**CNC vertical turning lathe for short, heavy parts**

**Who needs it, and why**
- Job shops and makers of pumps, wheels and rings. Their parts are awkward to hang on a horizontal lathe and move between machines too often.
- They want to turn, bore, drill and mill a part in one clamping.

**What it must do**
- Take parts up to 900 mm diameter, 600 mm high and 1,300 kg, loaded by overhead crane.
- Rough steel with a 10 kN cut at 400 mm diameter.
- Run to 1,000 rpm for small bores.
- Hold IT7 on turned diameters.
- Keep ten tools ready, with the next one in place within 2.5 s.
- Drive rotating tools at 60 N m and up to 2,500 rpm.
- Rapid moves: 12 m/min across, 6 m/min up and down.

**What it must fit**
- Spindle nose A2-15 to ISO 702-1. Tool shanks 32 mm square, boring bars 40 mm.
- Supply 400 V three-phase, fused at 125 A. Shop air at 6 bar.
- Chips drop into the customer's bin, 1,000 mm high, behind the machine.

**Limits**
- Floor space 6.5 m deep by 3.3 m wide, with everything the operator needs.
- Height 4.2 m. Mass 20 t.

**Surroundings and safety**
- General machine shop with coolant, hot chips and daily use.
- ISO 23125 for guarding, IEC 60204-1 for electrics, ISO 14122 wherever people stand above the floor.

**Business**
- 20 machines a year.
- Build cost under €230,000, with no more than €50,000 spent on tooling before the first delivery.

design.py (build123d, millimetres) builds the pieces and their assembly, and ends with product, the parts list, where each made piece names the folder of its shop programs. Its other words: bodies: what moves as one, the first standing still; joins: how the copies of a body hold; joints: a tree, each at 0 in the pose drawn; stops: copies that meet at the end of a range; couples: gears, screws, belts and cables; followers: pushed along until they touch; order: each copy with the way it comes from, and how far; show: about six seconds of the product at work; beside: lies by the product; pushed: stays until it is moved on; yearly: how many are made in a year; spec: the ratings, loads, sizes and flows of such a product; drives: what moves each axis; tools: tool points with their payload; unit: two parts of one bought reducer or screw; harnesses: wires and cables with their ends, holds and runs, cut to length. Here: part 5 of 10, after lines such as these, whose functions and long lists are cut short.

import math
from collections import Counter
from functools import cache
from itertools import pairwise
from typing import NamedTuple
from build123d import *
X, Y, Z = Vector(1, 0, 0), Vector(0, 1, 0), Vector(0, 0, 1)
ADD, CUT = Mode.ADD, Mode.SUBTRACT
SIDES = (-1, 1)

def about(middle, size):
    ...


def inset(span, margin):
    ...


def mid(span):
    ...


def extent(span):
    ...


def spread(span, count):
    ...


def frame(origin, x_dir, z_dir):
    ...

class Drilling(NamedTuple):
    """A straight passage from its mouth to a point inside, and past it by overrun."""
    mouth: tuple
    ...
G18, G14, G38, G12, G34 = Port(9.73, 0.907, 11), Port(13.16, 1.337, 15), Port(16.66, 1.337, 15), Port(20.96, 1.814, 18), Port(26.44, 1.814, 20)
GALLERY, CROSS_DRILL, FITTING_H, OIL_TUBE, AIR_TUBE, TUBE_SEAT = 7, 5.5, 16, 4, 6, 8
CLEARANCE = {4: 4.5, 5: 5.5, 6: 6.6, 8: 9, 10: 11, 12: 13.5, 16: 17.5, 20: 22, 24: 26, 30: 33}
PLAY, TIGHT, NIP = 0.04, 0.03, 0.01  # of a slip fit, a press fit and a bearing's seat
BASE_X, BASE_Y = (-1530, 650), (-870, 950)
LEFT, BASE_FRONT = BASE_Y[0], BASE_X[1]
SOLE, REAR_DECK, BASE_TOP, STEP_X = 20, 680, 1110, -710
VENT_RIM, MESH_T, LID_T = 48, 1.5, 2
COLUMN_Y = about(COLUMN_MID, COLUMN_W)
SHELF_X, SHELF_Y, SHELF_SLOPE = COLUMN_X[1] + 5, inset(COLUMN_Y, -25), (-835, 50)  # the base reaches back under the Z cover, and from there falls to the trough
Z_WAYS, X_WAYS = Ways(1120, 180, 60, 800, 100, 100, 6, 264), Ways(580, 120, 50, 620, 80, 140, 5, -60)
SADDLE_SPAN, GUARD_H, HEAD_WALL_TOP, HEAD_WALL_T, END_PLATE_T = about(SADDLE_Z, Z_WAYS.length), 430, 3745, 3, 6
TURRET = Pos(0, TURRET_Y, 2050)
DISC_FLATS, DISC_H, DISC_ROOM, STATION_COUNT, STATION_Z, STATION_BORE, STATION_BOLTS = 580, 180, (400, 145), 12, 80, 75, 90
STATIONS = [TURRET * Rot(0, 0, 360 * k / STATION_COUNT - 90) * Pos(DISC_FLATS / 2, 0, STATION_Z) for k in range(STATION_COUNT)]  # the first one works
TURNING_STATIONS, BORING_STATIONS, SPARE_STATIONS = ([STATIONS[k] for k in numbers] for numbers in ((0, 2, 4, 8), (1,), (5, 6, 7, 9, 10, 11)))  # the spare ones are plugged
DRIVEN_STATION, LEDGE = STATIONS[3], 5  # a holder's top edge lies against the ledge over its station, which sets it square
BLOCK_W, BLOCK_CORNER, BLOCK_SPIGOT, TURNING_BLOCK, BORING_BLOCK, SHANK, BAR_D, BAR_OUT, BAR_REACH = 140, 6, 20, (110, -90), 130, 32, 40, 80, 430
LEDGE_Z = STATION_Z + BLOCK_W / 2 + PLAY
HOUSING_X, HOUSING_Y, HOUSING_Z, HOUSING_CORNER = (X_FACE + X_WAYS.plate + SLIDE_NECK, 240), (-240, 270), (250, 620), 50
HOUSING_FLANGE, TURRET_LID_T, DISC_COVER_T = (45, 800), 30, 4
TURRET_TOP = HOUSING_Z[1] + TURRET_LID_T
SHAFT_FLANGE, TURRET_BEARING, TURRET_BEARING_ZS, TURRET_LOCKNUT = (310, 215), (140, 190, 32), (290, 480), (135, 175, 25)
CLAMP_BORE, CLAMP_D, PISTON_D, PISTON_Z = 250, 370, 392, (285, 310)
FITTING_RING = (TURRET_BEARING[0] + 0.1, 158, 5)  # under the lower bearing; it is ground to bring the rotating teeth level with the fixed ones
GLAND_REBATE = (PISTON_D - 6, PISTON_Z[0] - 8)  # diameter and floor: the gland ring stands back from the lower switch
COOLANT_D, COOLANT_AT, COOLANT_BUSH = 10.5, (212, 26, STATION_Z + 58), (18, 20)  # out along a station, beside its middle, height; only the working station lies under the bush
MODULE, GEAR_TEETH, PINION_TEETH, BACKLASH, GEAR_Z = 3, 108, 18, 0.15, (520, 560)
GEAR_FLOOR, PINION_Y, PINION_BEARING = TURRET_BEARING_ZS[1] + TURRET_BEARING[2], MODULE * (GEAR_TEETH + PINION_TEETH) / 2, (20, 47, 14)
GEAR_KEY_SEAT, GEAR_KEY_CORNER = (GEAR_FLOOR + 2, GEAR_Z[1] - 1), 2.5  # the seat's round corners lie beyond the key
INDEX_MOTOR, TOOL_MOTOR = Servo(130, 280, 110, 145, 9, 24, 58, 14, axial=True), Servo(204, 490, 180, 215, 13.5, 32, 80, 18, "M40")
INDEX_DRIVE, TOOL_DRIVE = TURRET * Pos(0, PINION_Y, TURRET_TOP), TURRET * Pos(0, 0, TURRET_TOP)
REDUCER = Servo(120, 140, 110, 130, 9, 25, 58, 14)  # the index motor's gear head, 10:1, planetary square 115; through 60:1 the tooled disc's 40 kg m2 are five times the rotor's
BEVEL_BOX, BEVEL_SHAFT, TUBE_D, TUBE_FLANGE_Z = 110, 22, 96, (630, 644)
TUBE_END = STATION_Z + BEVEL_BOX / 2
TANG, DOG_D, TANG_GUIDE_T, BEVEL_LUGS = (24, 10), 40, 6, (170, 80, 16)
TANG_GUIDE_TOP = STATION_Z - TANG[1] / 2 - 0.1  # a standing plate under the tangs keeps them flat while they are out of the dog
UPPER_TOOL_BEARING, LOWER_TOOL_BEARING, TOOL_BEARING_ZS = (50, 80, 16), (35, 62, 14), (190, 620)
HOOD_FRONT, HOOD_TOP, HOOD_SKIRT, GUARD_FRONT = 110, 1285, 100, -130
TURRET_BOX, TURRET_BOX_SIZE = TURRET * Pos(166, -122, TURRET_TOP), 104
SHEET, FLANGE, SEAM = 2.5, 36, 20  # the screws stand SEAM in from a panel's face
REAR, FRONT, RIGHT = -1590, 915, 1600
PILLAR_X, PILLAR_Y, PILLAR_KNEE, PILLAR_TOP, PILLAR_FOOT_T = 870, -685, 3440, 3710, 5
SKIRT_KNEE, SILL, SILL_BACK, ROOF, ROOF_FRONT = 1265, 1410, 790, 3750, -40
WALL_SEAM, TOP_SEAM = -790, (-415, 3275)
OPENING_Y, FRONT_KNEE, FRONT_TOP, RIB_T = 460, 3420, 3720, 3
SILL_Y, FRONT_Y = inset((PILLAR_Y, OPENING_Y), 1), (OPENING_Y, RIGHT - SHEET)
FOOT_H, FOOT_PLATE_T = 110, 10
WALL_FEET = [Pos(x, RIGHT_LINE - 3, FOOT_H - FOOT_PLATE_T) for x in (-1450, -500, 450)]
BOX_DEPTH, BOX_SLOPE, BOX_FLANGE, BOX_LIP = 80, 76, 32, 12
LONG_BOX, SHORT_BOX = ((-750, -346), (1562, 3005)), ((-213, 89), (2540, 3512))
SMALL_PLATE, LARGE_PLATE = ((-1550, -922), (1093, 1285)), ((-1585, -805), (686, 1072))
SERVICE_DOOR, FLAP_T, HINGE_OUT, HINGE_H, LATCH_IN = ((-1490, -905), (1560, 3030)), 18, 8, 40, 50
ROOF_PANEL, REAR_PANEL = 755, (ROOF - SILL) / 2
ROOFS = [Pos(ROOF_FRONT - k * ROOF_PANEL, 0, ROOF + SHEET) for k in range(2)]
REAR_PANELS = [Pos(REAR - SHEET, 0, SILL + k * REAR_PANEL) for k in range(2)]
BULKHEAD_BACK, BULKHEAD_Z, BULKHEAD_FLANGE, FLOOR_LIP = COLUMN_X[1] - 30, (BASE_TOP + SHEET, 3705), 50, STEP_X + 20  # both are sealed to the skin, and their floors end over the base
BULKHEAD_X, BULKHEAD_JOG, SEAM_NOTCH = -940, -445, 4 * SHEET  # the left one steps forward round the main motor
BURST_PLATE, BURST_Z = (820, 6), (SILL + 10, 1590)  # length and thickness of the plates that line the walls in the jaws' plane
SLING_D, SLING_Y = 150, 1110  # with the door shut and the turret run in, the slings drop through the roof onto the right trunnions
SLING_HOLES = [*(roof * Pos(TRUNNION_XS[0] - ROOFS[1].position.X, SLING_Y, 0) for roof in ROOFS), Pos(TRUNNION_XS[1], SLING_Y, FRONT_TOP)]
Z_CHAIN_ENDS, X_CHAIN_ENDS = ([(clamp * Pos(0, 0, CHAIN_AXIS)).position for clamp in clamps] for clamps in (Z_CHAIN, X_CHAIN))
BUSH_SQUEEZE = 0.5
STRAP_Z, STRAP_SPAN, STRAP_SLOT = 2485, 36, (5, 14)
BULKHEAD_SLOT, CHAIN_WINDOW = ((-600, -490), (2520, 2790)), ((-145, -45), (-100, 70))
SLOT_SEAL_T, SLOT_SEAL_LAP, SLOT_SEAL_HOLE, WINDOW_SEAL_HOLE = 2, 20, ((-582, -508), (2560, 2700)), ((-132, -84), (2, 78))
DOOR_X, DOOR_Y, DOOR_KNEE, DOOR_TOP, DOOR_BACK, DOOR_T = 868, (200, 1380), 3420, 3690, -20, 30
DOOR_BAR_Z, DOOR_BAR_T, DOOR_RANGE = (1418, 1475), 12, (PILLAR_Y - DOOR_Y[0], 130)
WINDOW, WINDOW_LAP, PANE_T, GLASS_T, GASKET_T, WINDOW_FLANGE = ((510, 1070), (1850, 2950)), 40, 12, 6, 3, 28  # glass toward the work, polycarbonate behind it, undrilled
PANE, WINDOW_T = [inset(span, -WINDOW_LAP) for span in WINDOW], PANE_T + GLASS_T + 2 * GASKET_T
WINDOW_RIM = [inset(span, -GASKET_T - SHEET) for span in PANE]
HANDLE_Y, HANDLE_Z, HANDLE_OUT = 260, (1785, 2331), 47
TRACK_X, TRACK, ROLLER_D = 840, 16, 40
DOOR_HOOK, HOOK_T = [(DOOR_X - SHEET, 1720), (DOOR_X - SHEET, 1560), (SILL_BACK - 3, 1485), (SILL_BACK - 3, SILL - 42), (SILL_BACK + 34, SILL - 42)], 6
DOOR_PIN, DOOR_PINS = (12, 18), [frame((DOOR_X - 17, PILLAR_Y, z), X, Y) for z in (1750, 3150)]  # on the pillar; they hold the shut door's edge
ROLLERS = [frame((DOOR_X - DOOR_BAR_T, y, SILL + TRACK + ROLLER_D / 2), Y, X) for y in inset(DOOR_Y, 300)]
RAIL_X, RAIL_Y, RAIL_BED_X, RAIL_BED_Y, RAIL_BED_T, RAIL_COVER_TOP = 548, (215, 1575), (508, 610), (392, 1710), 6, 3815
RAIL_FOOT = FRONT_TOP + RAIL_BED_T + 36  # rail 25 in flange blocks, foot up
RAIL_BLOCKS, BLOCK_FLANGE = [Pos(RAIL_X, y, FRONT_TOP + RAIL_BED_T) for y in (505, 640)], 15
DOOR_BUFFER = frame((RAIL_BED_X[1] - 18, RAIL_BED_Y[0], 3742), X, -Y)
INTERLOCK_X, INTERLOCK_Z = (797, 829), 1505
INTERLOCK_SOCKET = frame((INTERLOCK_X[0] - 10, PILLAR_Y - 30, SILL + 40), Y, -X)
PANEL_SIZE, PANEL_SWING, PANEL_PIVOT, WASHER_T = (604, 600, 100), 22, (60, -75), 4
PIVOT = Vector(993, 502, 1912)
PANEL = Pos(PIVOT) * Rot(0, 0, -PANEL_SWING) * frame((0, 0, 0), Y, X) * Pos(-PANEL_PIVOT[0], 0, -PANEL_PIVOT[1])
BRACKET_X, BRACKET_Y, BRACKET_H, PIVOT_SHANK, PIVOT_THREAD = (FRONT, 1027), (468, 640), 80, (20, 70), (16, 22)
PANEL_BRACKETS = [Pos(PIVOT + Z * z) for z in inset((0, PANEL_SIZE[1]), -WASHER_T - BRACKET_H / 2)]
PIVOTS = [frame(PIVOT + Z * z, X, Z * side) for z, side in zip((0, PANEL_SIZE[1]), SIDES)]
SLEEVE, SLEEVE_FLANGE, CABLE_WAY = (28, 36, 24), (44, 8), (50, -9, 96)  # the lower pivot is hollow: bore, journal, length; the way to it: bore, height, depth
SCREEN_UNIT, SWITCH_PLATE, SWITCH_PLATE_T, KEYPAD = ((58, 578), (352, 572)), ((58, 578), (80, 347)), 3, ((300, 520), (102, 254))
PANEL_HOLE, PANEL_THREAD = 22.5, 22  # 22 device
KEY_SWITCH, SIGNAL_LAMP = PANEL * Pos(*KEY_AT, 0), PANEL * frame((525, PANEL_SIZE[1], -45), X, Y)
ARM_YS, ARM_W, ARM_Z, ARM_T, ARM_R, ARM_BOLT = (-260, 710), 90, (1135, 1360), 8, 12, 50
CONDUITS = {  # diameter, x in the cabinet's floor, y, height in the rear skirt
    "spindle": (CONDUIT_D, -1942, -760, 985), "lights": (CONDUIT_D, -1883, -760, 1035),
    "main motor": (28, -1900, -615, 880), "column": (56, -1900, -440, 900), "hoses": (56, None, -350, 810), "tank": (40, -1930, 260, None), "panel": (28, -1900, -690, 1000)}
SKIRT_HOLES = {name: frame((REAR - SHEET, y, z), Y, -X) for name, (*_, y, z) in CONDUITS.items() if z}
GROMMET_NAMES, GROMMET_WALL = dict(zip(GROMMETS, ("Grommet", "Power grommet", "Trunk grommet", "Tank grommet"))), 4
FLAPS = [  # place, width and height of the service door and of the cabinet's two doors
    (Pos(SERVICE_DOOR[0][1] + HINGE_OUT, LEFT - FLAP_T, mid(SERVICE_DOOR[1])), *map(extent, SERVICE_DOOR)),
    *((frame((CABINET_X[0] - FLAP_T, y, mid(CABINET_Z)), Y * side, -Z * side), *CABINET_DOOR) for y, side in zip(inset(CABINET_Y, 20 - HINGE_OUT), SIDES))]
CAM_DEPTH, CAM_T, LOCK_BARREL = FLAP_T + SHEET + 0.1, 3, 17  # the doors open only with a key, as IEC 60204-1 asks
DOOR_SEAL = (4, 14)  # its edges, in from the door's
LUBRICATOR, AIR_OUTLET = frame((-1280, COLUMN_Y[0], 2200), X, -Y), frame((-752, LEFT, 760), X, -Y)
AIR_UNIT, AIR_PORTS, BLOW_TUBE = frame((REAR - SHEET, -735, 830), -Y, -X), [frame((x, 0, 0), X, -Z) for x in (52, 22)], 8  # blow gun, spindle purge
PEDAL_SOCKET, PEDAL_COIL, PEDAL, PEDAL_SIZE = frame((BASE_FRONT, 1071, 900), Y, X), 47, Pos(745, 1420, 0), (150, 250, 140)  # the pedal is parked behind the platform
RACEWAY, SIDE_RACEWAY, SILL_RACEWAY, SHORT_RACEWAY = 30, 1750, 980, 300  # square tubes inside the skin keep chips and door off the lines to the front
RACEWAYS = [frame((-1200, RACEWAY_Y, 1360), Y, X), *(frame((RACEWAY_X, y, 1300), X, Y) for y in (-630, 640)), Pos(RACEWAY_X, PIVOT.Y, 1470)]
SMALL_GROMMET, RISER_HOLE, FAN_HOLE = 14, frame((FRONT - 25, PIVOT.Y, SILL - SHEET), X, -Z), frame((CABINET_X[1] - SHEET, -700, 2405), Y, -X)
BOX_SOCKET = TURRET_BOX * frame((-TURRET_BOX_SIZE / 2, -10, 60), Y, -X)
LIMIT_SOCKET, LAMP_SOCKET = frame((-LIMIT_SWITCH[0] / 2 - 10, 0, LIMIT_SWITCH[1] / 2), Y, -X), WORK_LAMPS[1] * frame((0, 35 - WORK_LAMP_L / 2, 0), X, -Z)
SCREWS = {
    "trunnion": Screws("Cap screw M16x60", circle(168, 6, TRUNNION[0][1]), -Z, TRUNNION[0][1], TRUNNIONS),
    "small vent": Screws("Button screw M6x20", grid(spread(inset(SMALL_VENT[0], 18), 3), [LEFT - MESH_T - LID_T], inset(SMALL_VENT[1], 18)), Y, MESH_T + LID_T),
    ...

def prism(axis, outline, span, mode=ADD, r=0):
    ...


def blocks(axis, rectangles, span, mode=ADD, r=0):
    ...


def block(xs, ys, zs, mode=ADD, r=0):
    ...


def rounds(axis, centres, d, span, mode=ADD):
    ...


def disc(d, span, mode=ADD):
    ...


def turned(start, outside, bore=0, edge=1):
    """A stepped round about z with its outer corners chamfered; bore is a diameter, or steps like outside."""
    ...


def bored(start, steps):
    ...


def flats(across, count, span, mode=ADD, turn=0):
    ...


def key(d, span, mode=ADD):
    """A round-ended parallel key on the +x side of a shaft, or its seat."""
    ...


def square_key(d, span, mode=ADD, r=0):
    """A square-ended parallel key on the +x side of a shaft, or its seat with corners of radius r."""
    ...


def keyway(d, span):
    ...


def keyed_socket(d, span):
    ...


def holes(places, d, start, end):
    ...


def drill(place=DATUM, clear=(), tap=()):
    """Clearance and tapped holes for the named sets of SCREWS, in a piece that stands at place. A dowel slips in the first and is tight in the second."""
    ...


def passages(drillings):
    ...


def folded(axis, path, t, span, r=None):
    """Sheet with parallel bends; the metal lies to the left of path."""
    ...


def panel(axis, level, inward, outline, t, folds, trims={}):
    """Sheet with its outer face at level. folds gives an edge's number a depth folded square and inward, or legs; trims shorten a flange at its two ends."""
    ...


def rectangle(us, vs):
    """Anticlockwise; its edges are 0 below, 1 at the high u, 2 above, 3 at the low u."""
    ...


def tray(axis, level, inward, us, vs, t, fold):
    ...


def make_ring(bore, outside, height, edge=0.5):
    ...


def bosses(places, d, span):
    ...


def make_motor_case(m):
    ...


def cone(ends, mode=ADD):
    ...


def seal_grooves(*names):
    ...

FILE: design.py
def make_gland_ring():
    with BuildPart() as ring:
        turned(HOUSING_Z[0], [(PISTON_D + 11, HOUSING_Z[0] + 8), (PISTON_D - PLAY, GLAND_REBATE[1]), (GLAND_REBATE[0], PISTON_Z[0] - 2)], CLAMP_D, 0.5)
        seal_grooves("Rod seal", "Gland seal")
    return ring.part


def make_gear_key():
    with BuildPart() as piece:
        square_key(TURRET_LOCKNUT[0], inset(GEAR_KEY_SEAT, GEAR_KEY_CORNER))
    return piece.part


def make_turret_shaft():
    with BuildPart() as shaft:
        turned(DISC_H - 20, [(TURRET_BEARING[0] - PLAY, DISC_H), SHAFT_FLANGE, (156 - PLAY, TURRET_BEARING_ZS[0] - FITTING_RING[2]), (TURRET_BEARING[0] + TIGHT, GEAR_FLOOR - 2),
                             (TURRET_LOCKNUT[0], GEAR_Z[1] + 30)], TUBE_D + 4)
        square_key(TURRET_LOCKNUT[0], GEAR_KEY_SEAT, CUT, GEAR_KEY_CORNER)
        drill(TURRET, clear=["tool disc"])
    return shaft.part


def spur_teeth(count, span):
    """Involute teeth, 20 degrees."""
    pitch, pressure = MODULE * count / 2, math.radians(20)
    base, root, tip = pitch * math.cos(pressure), pitch - 1.25 * MODULE, pitch + MODULE

    def flank(tooth, side, r):
        roll = math.acos(min(base / r, 1))
        half = (math.pi * MODULE - BACKLASH) / 4 / pitch + math.tan(pressure) - pressure - math.tan(roll) + roll
        return Vector(r, 0).rotate(Axis.Z, 360 * tooth / count + side * math.degrees(half))

    radii = spread((max(base, root), tip), 5)
    with BuildSketch(Plane.XY.offset(span[0])) as section:
        with BuildLine():
            for k in range(count):
                for side in SIDES:
                    Spline(*(flank(k, side, r) for r in radii))
                    if root < base:
                        Line(flank(k, side, root), flank(k, side, base))
                RadiusArc(flank(k, 1, tip), flank(k, -1, tip), tip)
                RadiusArc(flank(k + 1, -1, root), flank(k, 1, root), root)
        make_face()
    extrude(section.sketch, extent(span), Z)


def make_index_gear():
    with BuildPart() as gear:
        spur_teeth(GEAR_TEETH, GEAR_Z)
        disc(155, (GEAR_FLOOR, GEAR_Z[0]))
        disc(TURRET_LOCKNUT[0] + PLAY, (GEAR_FLOOR, GEAR_Z[1]), CUT)
        keyway(TURRET_LOCKNUT[0], (GEAR_FLOOR, GEAR_Z[1]))
    return gear.part


def make_index_pinion():
    socket = (TURRET_TOP - REDUCER.reach - 2, TURRET_TOP)
    with BuildPart() as pinion:
        turned(GEAR_FLOOR - PINION_BEARING[2], [(PINION_BEARING[0] + NIP, GEAR_FLOOR), (27, GEAR_Z[0]), (44, TURRET_TOP - 10)], edge=0.5)
        spur_teeth(PINION_TEETH, inset(GEAR_Z, -2))
        keyed_socket(REDUCER.shaft, socket)
    return pinion.part


def make_index_motor_case():
    """The planetary gear head, with the motor behind it."""
    m, foot, head = REDUCER, about(0, REDUCER.square), about(0, INDEX_MOTOR.square)
    with BuildPart() as case:
        add(Pos(0, 0, m.length) * make_motor_case(INDEX_MOTOR))
        disc(m.spigot - PLAY, (-5, m.length))
        block(foot, foot, (0, m.flange), r=10)
        block(head, head, (m.length - 30, m.length), r=10)
        bored(-5, [(m.shaft + 0.1, 39.9), (80.1, 70)])
        drill(INDEX_DRIVE, clear=["reducer"])
    return case.part


def make_index_motor_shaft():
    with BuildPart() as shaft:
        turned(-REDUCER.reach, [(REDUCER.shaft, 40), (80, 69.9)])
        key(REDUCER.shaft, (4 - REDUCER.reach, -14))
    return shaft.part


def make_tool_disc():
    with BuildPart() as tool_disc:
        flats(DISC_FLATS, STATION_COUNT, (0, DISC_H), turn=180 / STATION_COUNT)
        flats(DISC_FLATS + 2 * LEDGE, STATION_COUNT, (LEDGE_Z, DISC_H), turn=180 / STATION_COUNT)
        bored(0, [DISC_ROOM, (TURRET_BEARING[0], DISC_H)])
        holes([TURRET.inverse() * station * Rot(0, 90, 0) for station in STATIONS], STATION_BORE, 0, 110)
        for station in STATIONS:
            out, beside, level = COOLANT_AT
            turn = TURRET.inverse() * station * Pos(-DISC_FLATS / 2, 0, -STATION_Z)
            inlet, corner, outlet = (tuple((turn * Pos(x, beside, z)).position) for x, z in ((out, DISC_H), (out, level), (DISC_FLATS / 2, level)))
            passages([Drilling(inlet, corner, COOLANT_D, overrun=GALLERY), Drilling(outlet, corner, GALLERY)])
        bolts = SCREWS["tool block"]._replace(frames=[TURRET.inverse() * station for station in STATIONS])
        holes(bolts.places, bolts.d, bolts.grip, bolts.length + bolts.d / 2)
        drill(TURRET, clear=["tool disc"], tap=["disc cover"])
    return tool_disc.part


def make_disc_cover():
    with BuildPart() as cover:
        disc(DISC_ROOM[0] + 60, (-DISC_COVER_T, 0))
        drill(TURRET, clear=["disc cover"])
    return cover.part


def make_centre_tube():
    lower, upper = TOOL_BEARING_ZS
    with BuildPart() as tube:
        turned(TUBE_END, [(TUBE_D - PLAY, TUBE_FLANGE_Z[0]), (170, TUBE_FLANGE_Z[0] + SCREWS["centre tube"].grip), (120, TUBE_FLANGE_Z[1])],
               [(LOWER_TOOL_BEARING[1] - NIP, lower + LOWER_TOOL_BEARING[2]), (56, upper - 70), (72, upper), (UPPER_TOOL_BEARING[1] - NIP, TUBE_FLANGE_Z[1])])
        drill(TURRET, clear=["centre tube"], tap=["bevel box"])
    return tube.part


def make_tool_shaft():
    lower, upper = TOOL_BEARING_ZS
    head = upper + UPPER_TOOL_BEARING[2]
    with BuildPart() as shaft:
        turned(TUBE_END + 5, [(LOWER_TOOL_BEARING[0] + NIP, lower + LOWER_TOOL_BEARING[2]), (41, upper - 60), (UPPER_TOOL_BEARING[0] + NIP, head), (58, head + 5)], edge=0.5)
        for d, socket in ((BEVEL_SHAFT, (TUBE_END, TUBE_END + 42)), (TOOL_MOTOR.shaft, (TURRET_TOP - TOOL_MOTOR.reach - 2, TURRET_TOP))):
            keyed_socket(d, socket)
    return shaft.part


def make_bevel_case():
    with BuildPart() as case:
        block(about(0, BEVEL_BOX), about(0, BEVEL_BOX), about(STATION_Z, BEVEL_BOX), r=8)
        block(about(0, BEVEL_LUGS[0]), about(0, BEVEL_LUGS[1]), (TANG_GUIDE_TOP, TANG_GUIDE_TOP + BEVEL_LUGS[2]), r=8)
        bored(STATION_Z, [(BEVEL_SHAFT, STATION_Z + 20.4), (55, STATION_Z + 40.1), (BEVEL_SHAFT + 0.1, TUBE_END)])
        rounds("y", [(0, STATION_Z)], DOG_D + 0.1, (-BEVEL_BOX / 2, 20.1), CUT)
        drill(TURRET, clear=["bevel box"], tap=["tang guide"])
    return case.part


def make_bevel_input():
    with BuildPart() as shaft:
        turned(STATION_Z + 20.5, [(54, STATION_Z + 40), (BEVEL_SHAFT, TUBE_END + 40)])
        key(BEVEL_SHAFT, (TUBE_END + 8, TUBE_END + 36))
    return shaft.part


def make_bevel_output():
    end, half = 5 - DISC_ROOM[0] / 2, TANG[1] / 2 + 0.1
    jaw = [(DOG_D / 2, half + 1.5), (TANG[0] / 2 + 1, half), (-TANG[0] / 2 - 1, half), (-DOG_D / 2, half + 1.5)]
    with BuildPart() as shaft:
        rounds("y", [(0, STATION_Z)], DOG_D, (end, 20))
        prism("y", [(side * x, STATION_Z + side * z) for side in SIDES for x, z in jaw], (end, end + 16), CUT)  # the dog, flared for a driven head's tang to swing into
    return shaft.part


def make_tang_guide():
    span, box = (TANG_GUIDE_TOP - TANG_GUIDE_T, TANG_GUIDE_TOP), about(0, BEVEL_BOX + 2)
    with BuildPart() as guide:
        disc(DISC_ROOM[0] - 4, span)
        block(box, box, span, CUT, 6)
        block(about(0, DOG_D + 4), (-DISC_ROOM[0] / 2, 0), span, CUT)
        drill(TURRET, clear=["tang guide"])
    return guide.part


def block_jet(out):
    _, beside, level = COOLANT_AT
    return Drilling((out, beside, level - STATION_Z), (0, beside, level - STATION_Z), GALLERY, G18)


def nozzle_places():
    return [station * frame(block_jet(out).mouth, -Z, X) for stations, out in ((TURNING_STATIONS, TURNING_BLOCK[0]), (BORING_STATIONS[:1], BORING_BLOCK)) for station in stations]


def make_nozzle():
    """A ball nozzle; its jet is swung toward x, at the cutting edge."""
    jet = Pos(0, 0, 12) * Rot(0, 80, 0)
    with BuildPart() as nozzle:
        disc(G18.d, (-8, 0))
        flats(14, 6, (0, 9))
        with Locations(jet):
            Sphere(6)
            Cylinder(3, 20, align=(Align.CENTER, Align.CENTER, Align.MIN))
        disc(5, (-8, 15), CUT)
        holes([jet], 4, -20, 0)
    return nozzle.part


def tool_block(out, bottom):
    blocks("x", [(about(0, BLOCK_W), (bottom, BLOCK_W / 2))], (0, out), r=BLOCK_CORNER)
    rounds("x", [(0, 0)], STATION_BORE - PLAY, (-BLOCK_SPIGOT, 0))
    passages([block_jet(out)])
    drill(STATIONS[0], clear=["tool block"])


def make_turning_block():
    out, bottom = TURNING_BLOCK
    with BuildPart() as holder:
        tool_block(out, bottom)
        block((0, out), (-SHANK, 0.5), (bottom, bottom + SHANK), CUT)  # the cut presses the shank's base on the solid wall
        rounds("y", [(x, z) for x, _, z in SCREWS["turning tool"].seats], CLEARANCE[12], (30, BLOCK_W / 2), CUT)
        drill(TURNING_STATIONS[0], tap=["turning tool"])
    return holder.part


def make_boring_block():
    with BuildPart() as holder:
        tool_block(BORING_BLOCK, -BLOCK_W / 2)
        rounds("z", [(BAR_OUT, 0)], BAR_D, about(0, BLOCK_W), CUT)
        drill(BORING_STATIONS[0], tap=["boring bar"])
    return holder.part


def make_station_plug():
    with BuildPart() as cap:
        rounds("x", [(0, 0)], STATION_BORE + BUSH_SQUEEZE, (-BLOCK_SPIGOT, 0))
        rounds("x", [(0, 0)], STATION_BOLTS, (0, 4))
    return cap.part


def make_turning_tool():
    out, bottom = TURNING_BLOCK
    with BuildPart() as tool:
        prism("y", [(2, bottom), (out + 5, bottom), (out + 40, bottom - 8), (out + 37, bottom + 16), (out + 15, bottom + SHANK), (2, bottom + SHANK)], (-SHANK, 0))
        prism("z", [(out + 40, 0), (out + 34, -SHANK), (out + 45, -SHANK)], (bottom - 8, bottom + SHANK), CUT)  # relief under the edge
    return tool.part


def make_boring_bar():
    with BuildPart() as bar:
        turned(4 - BAR_REACH, [(BAR_D - PLAY, BLOCK_W / 2)], edge=2)
        prism("y", [(8, 2 - BAR_REACH), (27, -BAR_REACH), (24, 16 - BAR_REACH), (8, 18 - BAR_REACH)], (0, 5))
    return bar.part


def make_driven_head():
    inside = (DISC_ROOM[0] - DISC_FLATS) / 2
    with BuildPart() as head:
        tool_block(BORING_BLOCK, -BLOCK_W / 2)
        rounds("x", [(0, 0)], STATION_BORE - 1, (inside + 5, -BLOCK_SPIGOT))
        rounds("z", [(BAR_OUT, 0)], 80, (-BLOCK_W / 2 - 24, -BLOCK_W / 2))
        rounds("x", [(0, 0)], 30 + PLAY, (inside, BAR_OUT), CUT)
        rounds("z", [(BAR_OUT, 0)], 50 + PLAY, (-BLOCK_W, 25), CUT)
    return head.part


def make_head_tang():
    inside = (DISC_ROOM[0] - DISC_FLATS) / 2
    with BuildPart() as shaft:
        rounds("x", [(0, 0)], 30, (inside + 5, BAR_OUT - 25.1))
        block((inside - 15, inside + 5), *(about(0, size) for size in TANG))
    return shaft.part


def make_head_spindle():
    with BuildPart() as spindle:
        turned(-BLOCK_W / 2 - 130, [(16, -BLOCK_W / 2 - 55), (63, -BLOCK_W / 2 - 25), (50, 24.9)])  # cutter, ER40 nut, spindle
    return spindle.part


def make_turret_hood():
    rear, across = HOUSING_X[0] + HOUSING_FLANGE[0] + 25, inset(HOUSING_Y, -LID_T - 1)
    depth, sole = HOOD_FRONT - rear, TURRET_TOP + LID_T
    with BuildPart() as hood:
        panel("x", HOOD_FRONT, -1, rectangle(across, (sole, HOOD_TOP)), LID_T, {0: [(-90, 32)], 1: depth, 2: depth, 3: depth}, {0: (195, 0)})
        prism("y", [(rear, sole + 10), (rear, sole - HOOD_SKIRT + 50), (rear + 60, sole - HOOD_SKIRT), (50, sole - HOOD_SKIRT), (50, sole + 10)], (across[0], across[0] + LID_T))
        holes([TURRET.inverse() * BOX_SOCKET], 24, -10, 0)
        drill(TURRET, clear=["hood"], tap=["work lamp"])
    return hood.part


def make_flange_guard():
    side, back = -X_WAYS.length / 2 - 4, HOUSING_X[0] + HOUSING_FLANGE[0] + 24
    with BuildPart() as guard:
        folded("z", [(HOUSING_X[0] + 1, side), (back, side), (back, HOUSING_Y[0] - LID_T), (GUARD_FRONT, HOUSING_Y[0] - LID_T)], LID_T, (HOUSING_Z[0], HOUSING_FLANGE[1]))
        block((back - 2 * LID_T, GUARD_FRONT), about(HOUSING_Y[0], 12), (TURRET_TOP - HOOD_SKIRT, HOUSING_FLANGE[1]), CUT)
        drill(TURRET, clear=["flange guard"])
    return guard.part


def make_turret_box():
    sides = about(0, TURRET_BOX_SIZE)
    with BuildPart() as box:
        block(sides, sides, (0, TURRET_BOX_SIZE), r=8)
        block(about(8, 24), inset(sides, -16), (0, 10), r=4)
        drill(TURRET_BOX, clear=["turret box"])
    return box.part


def in_turret(z, piece, y=0):
    return TURRET * Pos(0, y, z) * piece


# ---- Enclosure

def bevelled(front, knee, top, bottom, back, depth=0):
    """The (x, z) line up the front, over the 45 degree bevel and back along the top, depth inside the skin."""
    shift = depth * math.tan(math.radians(22.5))
    return [(front - depth, bottom), (front - depth, knee - shift), (front - top + knee - shift, top - depth), (back, top - depth)]


def door_line(bottom, back, depth=0):
    return bevelled(DOOR_X, DOOR_KNEE, DOOR_TOP, bottom, back, depth)


def overhang():
    return [(BASE_FRONT, BASE_TOP), (FRONT, SKIRT_KNEE), (FRONT, SILL)]


def left_openings(areas, margin):
    blocks("y", [[inset(span, m) for span, m in zip(area, margin)] for area in areas], (LEFT, LEFT + SHEET), CUT, 10)


def make_left_skirt():
    pillar = PILLAR_Y - LEFT
    outline = [(REAR, REAR_DECK), (STEP_X - 2, REAR_DECK), (STEP_X - 2, BASE_TOP), *overhang(), (REAR, SILL)]
    with BuildPart() as skirt:
        panel("y", LEFT, 1, outline, SHEET, {0: FLANGE, 2: FLANGE, 3: pillar, 4: pillar, 5: FLANGE, 6: FLANGE}, {2: (10, 2.5), 3: (0, 1)})
        left_openings([SMALL_PLATE, LARGE_PLATE], (32, 32))
        holes([AIR_OUTLET], PANEL_HOLE, 0, SHEET)
        drill(clear=["left skirt"], tap=["left rear wall", "left wall", "rear skirt", "small plate", "large plate"])
    return skirt.part


def make_pillar_foot():
    with BuildPart() as plate:
        block((SILL_BACK, FRONT), (LEFT + FLANGE, PILLAR_Y), (SILL - PILLAR_FOOT_T, SILL))
        drill(tap=["interlock"])
    return plate.part


def make_front_skirt(span, name):
    with BuildPart() as skirt:
        folded("y", [(BASE_FRONT - 45, BASE_TOP), *overhang(), (SILL_BACK, SILL), (SILL_BACK, SILL - 30)], SHEET, span)
        holes([RISER_HOLE], SMALL_GROMMET + 2 * GROMMET_WALL, 0, SHEET)
        drill(clear=[name], tap=["track", "front panel"])
    return skirt.part


def make_apron():
    with BuildPart() as apron:
        tray("x", BASE_FRONT, -1, (BASE_Y[1], RIGHT - SHEET), (FOOT_H, BASE_TOP), SHEET, 60)
        holes([PEDAL_SOCKET], PANEL_HOLE, 0, SHEET)
        drill(clear=["apron"], tap=["right skirt", "right lower wall"])
    return apron.part


def make_left_wall():
    pillar = PILLAR_Y - LEFT
    outline = [(WALL_SEAM, SILL), *bevelled(PILLAR_X, PILLAR_KNEE, PILLAR_TOP, SILL, ROOF_FRONT + ROOF - PILLAR_TOP),
               (ROOF_FRONT, ROOF), (TOP_SEAM[0], ROOF), TOP_SEAM, (WALL_SEAM, TOP_SEAM[1])]
    folds = {0: FLANGE, 1: [(90, pillar), (90, FLANGE)], 2: pillar, 3: pillar, 5: FLANGE, 6: FLANGE, 7: FLANGE, 8: FLANGE}
    with BuildPart() as wall:
        panel("y", LEFT, 1, outline, SHEET, folds, {2: (1.5, 1.5), 3: (0, 10), 6: (0, 45), 7: (45, 0)})
        left_openings([LONG_BOX, SHORT_BOX], (4, 30))
        holes(DOOR_PINS, CLEARANCE[8], 0, SHEET)
        drill(clear=["left wall", "left seam", "left top seam"], tap=["left top", "roof", "long box", "short box"])
    return wall.part


def make_left_rear_wall():
    with BuildPart() as wall:
        tray("y", LEFT, 1, (REAR, WALL_SEAM), (SILL, TOP_SEAM[1]), SHEET, FLANGE)
        left_openings([SERVICE_DOOR], (25, 25))
        drill(clear=["left rear wall"], tap=["left seam", "left top", "rear panel"])
    return wall.part


def make_left_top_panel():
    with BuildPart() as wall:
        tray("y", LEFT, 1, (REAR, TOP_SEAM[0]), (TOP_SEAM[1], ROOF), SHEET, FLANGE)
        drill(clear=["left top"], tap=["left top seam", "roof", "rear panel"])
    return wall.part


def make_right_lower_wall():
    with BuildPart() as wall:
        panel("y", RIGHT, -1, [(REAR, FOOT_H), (BASE_FRONT, FOOT_H), *overhang(), (REAR, SILL)], SHEET,
              {0: 46, 4: FLANGE, 5: FLANGE}, {0: (0, 65), 4: (FRONT - SILL_BACK + 5, 0)})
        holes(WALL_FEET, CLEARANCE[16], -FOOT_PLATE_T - SHEET, 0)
        drill(clear=["right lower wall"], tap=["right rear wall", "right wall", "rear skirt"])
    return wall.part


def make_right_wall():
    outline = [(WALL_SEAM, SILL), *bevelled(FRONT, FRONT_KNEE, FRONT_TOP, SILL, ROOF_FRONT), (ROOF_FRONT, ROOF), (WALL_SEAM, ROOF)]
    with BuildPart() as wall:
        panel("y", RIGHT, -1, outline, SHEET, {0: FLANGE, 5: FLANGE, 6: FLANGE}, {0: (0, FRONT - SILL_BACK + 5)})
        drill(clear=["right wall", "right seam", "right corner"], tap=["roof"])
    return wall.part


def make_right_rear_wall():
    with BuildPart() as wall:
        tray("y", RIGHT, -1, (REAR, WALL_SEAM), (SILL, ROOF), SHEET, FLANGE)
        drill(clear=["right rear wall"], tap=["right seam", "roof", "rear panel"])
    return wall.part


def grommet_holes(places):
    for name, place in places.items():
        holes([place], CONDUITS[name][0] + 2 * GROMMET_WALL, 0, SHEET)

def make_rear_skirt():
    with BuildPart() as skirt:
        panel("x", REAR - SHEET, 1, rectangle((LEFT, RIGHT), (REAR_DECK, SILL)), SHEET, {0: FLANGE, 2: FLANGE}, {0: (40, 40), 2: (40, 40)})
        blocks("x", [(inset((y, y + ARM_W), -5), inset(ARM_Z, -5)) for y in ARM_YS], (REAR - SHEET, REAR), CUT, 4)
        grommet_holes(SKIRT_HOLES)
        holes([AIR_UNIT * port for port in AIR_PORTS], 18, -SHEET, 0)
        drill(clear=["rear skirt"], tap=["air unit"])
    return skirt.part


def make_rear_panel():
    with BuildPart() as wall:
        panel("x", 0, 1, rectangle((LEFT, RIGHT), (0, REAR_PANEL)), SHEET, {0: FLANGE, 2: FLANGE}, {0: (40, 40), 2: (40, 40)})
        drill(REAR_PANELS[0], clear=["rear panel"])
    return wall.part


def make_roof_panel():
    with BuildPart() as roof:
        panel("z", 0, -1, rectangle((-ROOF_PANEL, 0), (LEFT, RIGHT)), SHEET, {1: FLANGE, 3: FLANGE}, {1: (40, 40), 3: (40, 40)})
        holes([ROOFS[0].inverse() * SLING_HOLES[0]], SLING_D, 0, SHEET)
        drill(ROOFS[0], clear=["roof", "roof seam"])
        drill(ROOFS[0], tap=["roof seam"])
    return roof.part


def bulkhead_notches(xs, skin, passing):
    """Round what runs along the inside of the skin, given as its reach and its heights."""
    blocks("x", [(about(skin, 2 * reach + 2), inset(zs, -0.5)) for reach, zs in passing], xs, CUT)


def make_left_bulkhead():
    skin, side, face = LEFT + 2 * SHEET, COLUMN_Y[0], (BULKHEAD_X - SHEET, BULKHEAD_X)
    seams = [(FLANGE, about(z, SEAM_NOTCH)) for z in (SILL, TOP_SEAM[1])]
    with BuildPart() as bulkhead:
        folded("z", [(BULKHEAD_X + BULKHEAD_FLANGE, skin), (BULKHEAD_X, skin), (BULKHEAD_X, BULKHEAD_JOG), (BULKHEAD_BACK, BULKHEAD_JOG), (BULKHEAD_BACK, side),
                     (BULKHEAD_BACK - BULKHEAD_FLANGE, side)], SHEET, BULKHEAD_Z)
        for zs in zip(BULKHEAD_Z, (SILL, TOP_SEAM[1])):  # beyond the wall's seams its plain edge meets the skin
            block((face[0], BULKHEAD_X + BULKHEAD_FLANGE), (LEFT, skin + SHEET), zs, CUT)
            block(face, (skin - SHEET, skin + SHEET), zs)
        bulkhead_notches((face[0], BULKHEAD_X + BULKHEAD_FLANGE), LEFT, [*seams, (SHEET + RACEWAY, about(RACEWAYS[0].position.Z, RACEWAY))])
        blocks("x", [BULKHEAD_SLOT], face, CUT, 40)
        blocks("x", [(about(y, STRAP_SLOT[0]), about(STRAP_Z, STRAP_SLOT[1])) for y in about(Z_CHAIN_ENDS[0].Y, STRAP_SPAN)], face, CUT, 2)
        holes([LAMP_SOCKET], 20, -SHEET, 0)
        drill(clear=["left bulkhead"], tap=["work lamp", "chain clamp"])
    return bulkhead.part


def make_bulkhead_floor():
    """The left bulkhead stands on it, and it is turned up along the skin."""
    skin, back, far, jog, tip = LEFT + SHEET, BULKHEAD_X - SHEET, BULKHEAD_BACK - SHEET, BULKHEAD_JOG - SHEET, BULKHEAD_X + BULKHEAD_FLANGE
    corner, cover = (STEP_X + 5, LEFT + FLANGE + 2), (SHELF_X + 3, COLUMN_Y[0] - 6)  # it goes round the skirt's foot and the Z cover
    outline = [(back, skin), (corner[0], skin), corner, (FLOOR_LIP, corner[1]), (FLOOR_LIP, cover[1]), cover, (cover[0], COLUMN_Y[0]), (far, COLUMN_Y[0]), (far, jog), (back, jog)]
    with BuildPart() as floor:
        panel("z", BASE_TOP, 1, outline, SHEET, {0: FLANGE}, {0: (tip + SHEET - back, 0)})
        block((back, tip), (skin, skin + 2 * SHEET), (BASE_TOP, BULKHEAD_Z[0]))
        drill(clear=["bulkhead floor"])
    return floor.part


def make_right_bulkhead():
    foot = BULKHEAD_Z[0] + SHEET
    with BuildPart() as bulkhead:
        panel("x", BULKHEAD_BACK, -1, rectangle((COLUMN_Y[1], RIGHT - SHEET), BULKHEAD_Z), SHEET, {0: [(-90, FLOOR_LIP - BULKHEAD_BACK)], 1: BULKHEAD_FLANGE, 3: BULKHEAD_FLANGE},
              {1: (SILL - foot, 0)})
        block((BULKHEAD_BACK - SHEET, BULKHEAD_BACK), (RIGHT - 3 * SHEET, RIGHT - SHEET), (foot + SHEET, SILL))
        bulkhead_notches((BULKHEAD_BACK - BULKHEAD_FLANGE, BULKHEAD_BACK), RIGHT, [(FLANGE, about(SILL, SEAM_NOTCH))])
        drill(clear=["right bulkhead"])
    return bulkhead.part


def make_burst_plate():
    with BuildPart() as plate:
        blocks("x", [(about(0, BURST_PLATE[0]), BURST_Z)], (0, BURST_PLATE[1]), r=5)
    return plate.part


def make_sling_plug():
    with BuildPart() as cap:
        turned(-SHEET - 3, [(SLING_D + 2, -SHEET), (SLING_D, 0), (SLING_D + 3 * GROMMET_WALL, 4)])
    return cap.part


def slit_flap(axis, level, opening, hole, slit):
    """It covers an opening and goes round the lines that pass there; it is slit toward the opening's low (0) or high (1) end."""
    span, outline = (level, level + SLOT_SEAL_T), [inset(side, -SLOT_SEAL_LAP) for side in opening]
    blocks(axis, [outline], span, r=10)
    blocks(axis, [hole], span, CUT, 12)
    blocks(axis, [(about(mid(hole[0]), 1), (outline[1][slit], mid(hole[1])))], span, CUT)


def make_slot_seal():
    with BuildPart() as flap:
        slit_flap("x", BULKHEAD_X, BULKHEAD_SLOT, SLOT_SEAL_HOLE, 0)
    return flap.part


def make_window_seal():
    with BuildPart() as flap:
        slit_flap("z", -END_PLATE_T - SLOT_SEAL_T, CHAIN_WINDOW, WINDOW_SEAL_HOLE, 1)
    return flap.part


def make_front_panel():
    lip = ROOF_FRONT + SHEET
    with BuildPart() as skin:
        folded("y", [(FRONT - FLANGE, SILL), *bevelled(FRONT, FRONT_KNEE, FRONT_TOP, SILL, lip), (lip, ROOF)], SHEET, FRONT_Y)
        block((FRONT - 2 * FLANGE, FRONT - 11), about(PIVOT.Y, 36), (SILL, SILL + SHEET), CUT, 5)
        holes([PANEL_BRACKETS[0] * cable_way()], CABLE_WAY[0] + 4, -SHEET, 0)
        holes(SLING_HOLES[-1:], SLING_D, 0, SHEET)
        drill(clear=["front panel", "roof seam", "panel bracket"], tap=["rail cover"])
    return skin.part


def make_front_rib():
    ends = SILL + SHEET, ROOF_FRONT + 8
    with BuildPart() as rib:
        prism("y", bevelled(FRONT, FRONT_KNEE, FRONT_TOP, *ends, SHEET) + door_line(*ends, -6)[::-1], (FRONT_Y[1] - RIB_T, FRONT_Y[1]), r=4)
        drill(tap=["right corner"])
    return rib.part


def make_box_cover(area, name):
    (xs, (bottom, top)), face, wall = area, LEFT - BOX_DEPTH, LEFT - LID_T
    knee, side = bottom + BOX_SLOPE, [(90, BOX_DEPTH - LID_T), (-90, BOX_FLANGE)]
    turn = math.degrees(math.atan2(BOX_DEPTH - LID_T, BOX_SLOPE))
    slope = [(turn, math.hypot(BOX_DEPTH - LID_T, BOX_SLOPE)), (-turn, BOX_LIP)]
    with BuildPart() as cover:
        panel("y", face, 1, rectangle(xs, (knee, top)), LID_T, {0: slope, 1: side, 2: BOX_DEPTH - 1, 3: side}, {1: (-BOX_SLOPE, 0), 3: (0, -BOX_SLOPE)})
        for x in xs:  # the sides follow the slope
            prism("x", [(face, bottom), (wall - LID_T, bottom), (face + 2 * LID_T, knee - 2), (face + 2 * LID_T, knee + 3), (face, knee + 3)], about(x, 4 * LID_T), CUT)
        drill(clear=[name])
    return cover.part


def make_access_plate(area, name):
    with BuildPart() as plate:
        blocks("y", [area], (LEFT - LID_T, LEFT), r=4)
        drill(clear=[name])
    return plate.part


# Hinged doors: the origin is on the hinge line at mid height, the door reaches toward -x, and its wall lies toward +y.

def make_flap(width, height):
    with BuildPart() as door:
        tray("y", 0, 1, (-HINGE_OUT - width, -HINGE_OUT), about(0, height), LID_T, FLAP_T - 1)
        rounds("y", [(LATCH_IN - HINGE_OUT - width, 0)], PANEL_HOLE, (0, LID_T), CUT)
    return door.part


def make_service_door():
    place, *size = FLAPS[0]
    with BuildPart() as door:
        add(make_flap(*size))
        drill(place, tap=["service door"])
    return door.part


def make_door_seal(width, height):
    """Drawn as the shut door squeezes it."""
    sides = (-HINGE_OUT - width, -HINGE_OUT), about(0, height)
    with BuildPart() as rim:
        for margin, mode in zip(DOOR_SEAL, (ADD, CUT)):
            blocks("y", [[inset(span, margin) for span in sides]], (LID_T, FLAP_T), mode, 20 - margin)
    return rim.part


def make_hinge_pin():
    with BuildPart() as hinge:
        turned(-HINGE_H, [(12, 0), (6, 30)], edge=0.5)
        block(about(0, 8), (0, FLAP_T), (-HINGE_H, -1))
        block(about(0, 10), (FLAP_T - 3, FLAP_T), (-HINGE_H, HINGE_H))
    return hinge.part


def make_hinge_eye():
    with BuildPart() as hinge:
        disc(12, about(0, HINGE_H))
        block((-HINGE_OUT, -4.5), (-1, 14), about(0, HINGE_H))
        disc(6.1, about(0, HINGE_H), CUT)
    return hinge.part


def hinge_places(eyes):
    """Two for each door; the pins point up whichever way the door is hung."""
    return [Pos(0, 0, z + HINGE_H / 2) * place if eyes else Pos(0, 0, z) * frame(place.position, Plane(place).y_dir.cross(Z), Z)
            for place, _, height in FLAPS for z in about(0, height - 360)]


def make_latch_body():
    with BuildPart() as body:
        block(about(0, 32), about(0, 142), (0, 4), r=8)
        disc(PANEL_THREAD, (0.1 - CAM_DEPTH, 0))
        disc(12.1, (-CAM_DEPTH, 4), CUT)
    return body.part


def make_latch_handle():
    with BuildPart() as handle:
        block(about(0, 20), about(0, 120), (4.1, 13), r=6)
        disc(12, (-CAM_DEPTH, 5))
        block(about(0, 8), about(0, 8), (0.1 - CAM_DEPTH - CAM_T, -CAM_DEPTH))
        disc(5, (-CAM_DEPTH - CAM_T, 12 - CAM_DEPTH), CUT)
        disc(LOCK_BARREL, (13, 15))
        block(about(0, 2), about(0, 9), (7, 15), CUT)  # for the key
    return handle.part


def make_latch_cam():
    span = (-CAM_DEPTH - CAM_T, -CAM_DEPTH)
    with BuildPart() as cam:
        block((-10, 40), about(0, 20), span, r=8)
        block(about(0, 8), about(0, 8), span, CUT)
    return cam.part


# ---- Sliding door

def make_door_skin():
    with BuildPart() as skin:
        folded("y", [*door_line(DOOR_BAR_Z[1], DOOR_BACK), (DOOR_BACK, DOOR_TOP - DOOR_T)], SHEET, DOOR_Y)
        blocks("x", [WINDOW], (DOOR_X - SHEET, DOOR_X), CUT, 40)
        drill(clear=["window", "handle"])
    return skin.part


def make_door_rib():
    ends = DOOR_BAR_Z[1], DOOR_BACK + SHEET
    with BuildPart() as rib:
        prism("y", door_line(*ends, SHEET) + door_line(*ends, DOOR_T)[::-1], (0, RIB_T), r=4)
        rounds("y", [(pin.position.X, pin.position.Z) for pin in DOOR_PINS], DOOR_PIN[0] + 2, (0, RIB_T), CUT)
        drill(Pos(0, DOOR_Y[0], 0), tap=["interlock key"])
    return rib.part


def make_door_bar():
    with BuildPart() as bar:
        block((DOOR_X - DOOR_BAR_T, DOOR_X), DOOR_Y, DOOR_BAR_Z)
        holes(ROLLERS, 10, -DOOR_BAR_T, 0)
    return bar.part


def make_door_hook():
    with BuildPart() as hook:
        folded("y", DOOR_HOOK[::-1], HOOK_T, (DOOR_Y[0] + 110, DOOR_Y[1] - 20))
        holes(ROLLERS, 14, 0, DOOR_X - SILL_BACK)  # for the key
    return hook.part


def make_door_pin():
    d, length = DOOR_PIN
    with BuildPart() as pin:
        cone([(4, -12), (4, 0), (d / 2, 0), (d / 2, length - 8), (d / 4, length)])
    return pin.part


def make_window_pane(t):
    with BuildPart() as pane:
        blocks("x", [PANE], (-t, 0), r=10)
    return pane.part


def make_pane_gasket():
    """A channel round the edge of both panes, drawn as the frame squeezes it."""
    span = (DOOR_X - SHEET - WINDOW_T, DOOR_X - SHEET)
    with BuildPart() as gasket:
        blocks("x", [[inset(side, -GASKET_T) for side in PANE]], span, r=10 + GASKET_T)
        fillet(gasket.edges().group_by(Axis.X)[0], GASKET_T)
        blocks("x", [PANE], inset(span, GASKET_T), CUT, 10)
        blocks("x", [WINDOW], span, CUT, 40)
    return gasket.part


def make_window_frame():
    face = DOOR_X - 2 * SHEET - WINDOW_T
    with BuildPart() as rim:
        tray("x", face, 1, *WINDOW_RIM, SHEET, [(90, WINDOW_T), (-90, WINDOW_FLANGE)])
        blocks("x", [WINDOW], (face, face + SHEET), CUT, 40)
        drill(tap=["window"])
    return rim.part


def make_door_handle():
    with BuildPart() as handle:
        rounds("z", [(DOOR_X + HANDLE_OUT, HANDLE_Y)], 22, HANDLE_Z)
        rounds("x", [seat[1:] for seat in SCREWS["handle"].seats], 20, (DOOR_X, DOOR_X + HANDLE_OUT))
        drill(tap=["handle"])
    return handle.part


def make_door_roller():
    groove = about(TRACK_X - ROLLERS[0].position.X, TRACK + 0.4)
    with BuildPart() as roller:
        turned(groove[0] - 3, [(ROLLER_D + 10, groove[0]), (ROLLER_D, groove[1]), (ROLLER_D + 10, groove[1] + 3), (20, 0), (10, DOOR_BAR_T - 1)], edge=0.5)
    return roller.part


def make_door_track():
    with BuildPart() as track:
        block(about(TRACK_X, TRACK), (PILLAR_Y + 2, RIGHT - 10), (SILL, SILL + TRACK))
        drill(clear=["track"])
    return track.part


def eye_bolt_place():
    return Pos(RAIL_X + 34, DOOR_Y[0] + 30, RAIL_FOOT + RAIL_BED_T)


def make_door_hanger():
    edge, top = DOOR_Y[0], RAIL_FOOT + RAIL_BED_T
    with BuildPart() as hanger:
        folded("x", [(edge + 105, top), (edge, top), (edge, DOOR_TOP), (edge + 60, DOOR_TOP)], RAIL_BED_T, (RAIL_X - 40, RAIL_X + 48))
        blocks("z", [(about(x, 40), (edge + 55, edge + 105)) for x in about(RAIL_X, 66)], (RAIL_FOOT, top), CUT)
        holes([eye_bolt_place()], 8, 0, RAIL_BED_T)
        drill(clear=["door rail"])
    return hanger.part


def make_eye_bolt():
    with BuildPart() as eye:
        turned(-13, [(8, 0), (20, 6)], edge=0.5)
        rounds("y", [(0, 20)], 36, about(0, 8))
        rounds("y", [(0, 20)], 20, about(0, 8), CUT)
    return eye.part


def rail_section(span, play=0, mode=ADD, at=(0, 0)):
    """Rail 25, 23 x 22, with its foot up at at."""
    half = [(11.5 + play, 0), (11.5 + play, -5), (7.5 + play, -8), (7.5 + play, -11), (11.5 + play, -15), (11.5 + play, -22 - play)]
    prism("y", [(at[0] + x, at[1] + z) for x, z in half + [(-x, z) for x, z in half[::-1]]], span, mode)


def make_door_rail():
    with BuildPart() as rail:
        rail_section(RAIL_Y, at=(RAIL_X, RAIL_FOOT))
        drill(tap=["door rail"])
    return rail.part


def make_rail_block():
    with BuildPart() as guide:
        blocks("y", [(about(0, 70), (0, BLOCK_FLANGE)), (about(0, 44), (0, 30.5))], about(0, 84))
        rail_section(about(0, 84), PLAY, CUT, (0, 36))
        drill(RAIL_BLOCKS[0], clear=["rail block"])
    return guide.part


def make_rail_bed():
    with BuildPart() as bed:
        block(RAIL_BED_X, (RAIL_BED_Y[0] + RAIL_BED_T, RAIL_BED_Y[1]), (FRONT_TOP, FRONT_TOP + RAIL_BED_T))
        drill(tap=["rail block"])
    return bed.part


def make_rail_stop():
    span = (RAIL_BED_Y[0], RAIL_BED_Y[0] + RAIL_BED_T)
    with BuildPart() as stop:
        block(RAIL_BED_X, span, (FRONT_TOP, RAIL_COVER_TOP - 5))
        blocks("y", [(about(RAIL_X, 32), (RAIL_FOOT - 26, RAIL_FOOT + 14))], span, CUT, 4)
        holes([DOOR_BUFFER], 8, 0, RAIL_BED_T)
    return stop.part


def make_rail_cover():
    back, front = inset(RAIL_BED_X, -LID_T - 1)
    with BuildPart() as cover:
        folded("y", [(front, FRONT_TOP), (front, RAIL_COVER_TOP), (back, RAIL_COVER_TOP), (back, FRONT_TOP + LID_T), (back - 30, FRONT_TOP + LID_T)], LID_T, RAIL_BED_Y)
        drill(clear=["rail cover"])
    return cover.part


def make_door_buffer():
    with BuildPart() as buffer:
        turned(-12, [(8, 0), (22, RAIL_BED_Y[0] - DOOR_Y[0] - DOOR_RANGE[1] - RAIL_BED_T)])
    return buffer.part


def make_interlock():
    with BuildPart() as switch:
        block(INTERLOCK_X, (PILLAR_Y - 112, PILLAR_Y - 6), (SILL, SILL + 6))
        block(INTERLOCK_X, (PILLAR_Y - 55, PILLAR_Y - 6), (SILL, INTERLOCK_Z + 25), r=3)
        block(about(mid(INTERLOCK_X), 8), (PILLAR_Y - 45, PILLAR_Y), about(INTERLOCK_Z, 22), CUT)
        bosses([INTERLOCK_SOCKET], 12, (-12, 0))
        drill(clear=["interlock"])
    return switch.part


def make_interlock_key():
    seat = DOOR_Y[0] + RIB_T
    with BuildPart() as tongue:
        block((mid(INTERLOCK_X) - 3, DOOR_X - 12), (seat, seat + SCREWS["interlock key"].grip), about(INTERLOCK_Z, 42))
        block(about(mid(INTERLOCK_X), 6), (seat - 40, seat), about(INTERLOCK_Z, 18))
        drill(clear=["interlock key"])
    return tongue.part


# ---- Control panel

def make_panel_box():
    width, height, depth = PANEL_SIZE
    lipped = [(90, depth), (90, 22)]
    with BuildPart() as box:
        panel("z", 0, -1, rectangle((0, width), (0, height)), LID_T, {0: depth, 1: lipped, 2: depth, 3: lipped})
        blocks("z", [[inset(span, 14) for span in area] for area in (SCREEN_UNIT, SWITCH_PLATE)], (-LID_T, 0), CUT, 3)
        holes([PANEL.inverse() * place for place in (KEY_SWITCH, SIGNAL_LAMP)], PANEL_HOLE, 0, LID_T)
        for place, d in zip(PIVOTS, (SLEEVE[1] + 0.2, CLEARANCE[16])):
            holes([PANEL.inverse() * place], d, 0, LID_T)
        drill(PANEL, tap=["screen unit", "switch plate", "panel back"])
    return box.part


def make_panel_back():
    width, height, depth = PANEL_SIZE
    with BuildPart() as back:
        block(inset((0, width), 4), (0, height), (-depth - LID_T, -depth), r=4)
        drill(PANEL, clear=["panel back"])
    return back.part


def bracket_block():
    block([x - PIVOT.X for x in BRACKET_X], [y - PIVOT.Y for y in BRACKET_Y], about(0, BRACKET_H), r=3)
    drill(PANEL_BRACKETS[0], tap=["panel bracket"])


def make_panel_bracket():
    with BuildPart() as bracket:
        bracket_block()
        bored(-BRACKET_H / 2, [(PIVOT_SHANK[0], PIVOT_SHANK[1] - WASHER_T - BRACKET_H / 2), (32, BRACKET_H / 2)])
    return bracket.part


def cable_way():
    return frame((BRACKET_X[0] - PIVOT.X, 0, CABLE_WAY[1]), Y, -X)


def make_cable_bracket():
    with BuildPart() as bracket:
        bracket_block()
        disc(SLEEVE[1], (0, BRACKET_H / 2), CUT)
        holes([cable_way()], CABLE_WAY[0], 0, CABLE_WAY[2])
    return bracket.part


def make_pivot_sleeve():
    (bore, journal, length), (flange_d, flange_t) = SLEEVE, SLEEVE_FLANGE
    with BuildPart() as sleeve:
        turned(-LID_T - flange_t, [(flange_d, -LID_T), (journal - 2 * PLAY, length)], bore)
    return sleeve.part


def make_pivot_screw():
    d, length = PIVOT_SHANK
    with BuildPart() as screw:
        turned(-PIVOT_THREAD[1], [(PIVOT_THREAD[0], 0), (d - PLAY, length), (30, length + 14)], edge=0.5)
        flats(10, 6, (length + 6, length + 14), CUT)
    return screw.part


def make_pivot_boss():
    return make_ring(PIVOT_THREAD[0], 36, PIVOT_THREAD[1])


def make_friction_washer():
    return make_ring(PIVOT_SHANK[0] + 0.5, 42, WASHER_T, 0)


def make_thrust_washer():
    return make_ring(SLEEVE[1] + 0.5, 50, WASHER_T, 0)


def keys(xs, ys, columns, rows, z):
    pitch = extent(xs) / columns, extent(ys) / rows
    with BuildSketch(Plane.XY.offset(z)) as caps:
        with Locations((mid(xs), mid(ys))):
            with GridLocations(*pitch, columns, rows):
                Rectangle(pitch[0] - 5, pitch[1] - 5)
    extrude(caps.sketch, 2)


def screen_area():
    (left, _), (_, top) = SCREEN_UNIT
    return (left + 56, left + 267), (top - 172, top - 14)  # 10.4 in


def make_screen_unit():
    (left, right), (bottom, top) = SCREEN_UNIT
    with BuildPart() as unit:
        block(*SCREEN_UNIT, (0, 6), r=3)
        block(*(inset(span, 16) for span in SCREEN_UNIT), (-50, 0))
        block(*screen_area(), (3, 6), CUT)
        block(about(left + 300, 2), (bottom, top), (5, 6), CUT)
        block((left + 14, left + 34), (bottom + 80, top - 30), (1, 6), CUT, 2)  # card slot
        keys((left + 42, left + 282), (bottom + 16, bottom + 36), 12, 1, 6)
        keys((left + 335, right - 19), (bottom + 100, top - 24), 8, 5, 6)
        keys((left + 335, right - 19), (bottom + 32, bottom + 90), 8, 3, 6)
        drill(PANEL, clear=["screen unit"])
    return unit.part


def make_screen():
    with BuildPart() as glass:
        block(*screen_area(), (3, 4))
    return glass.part
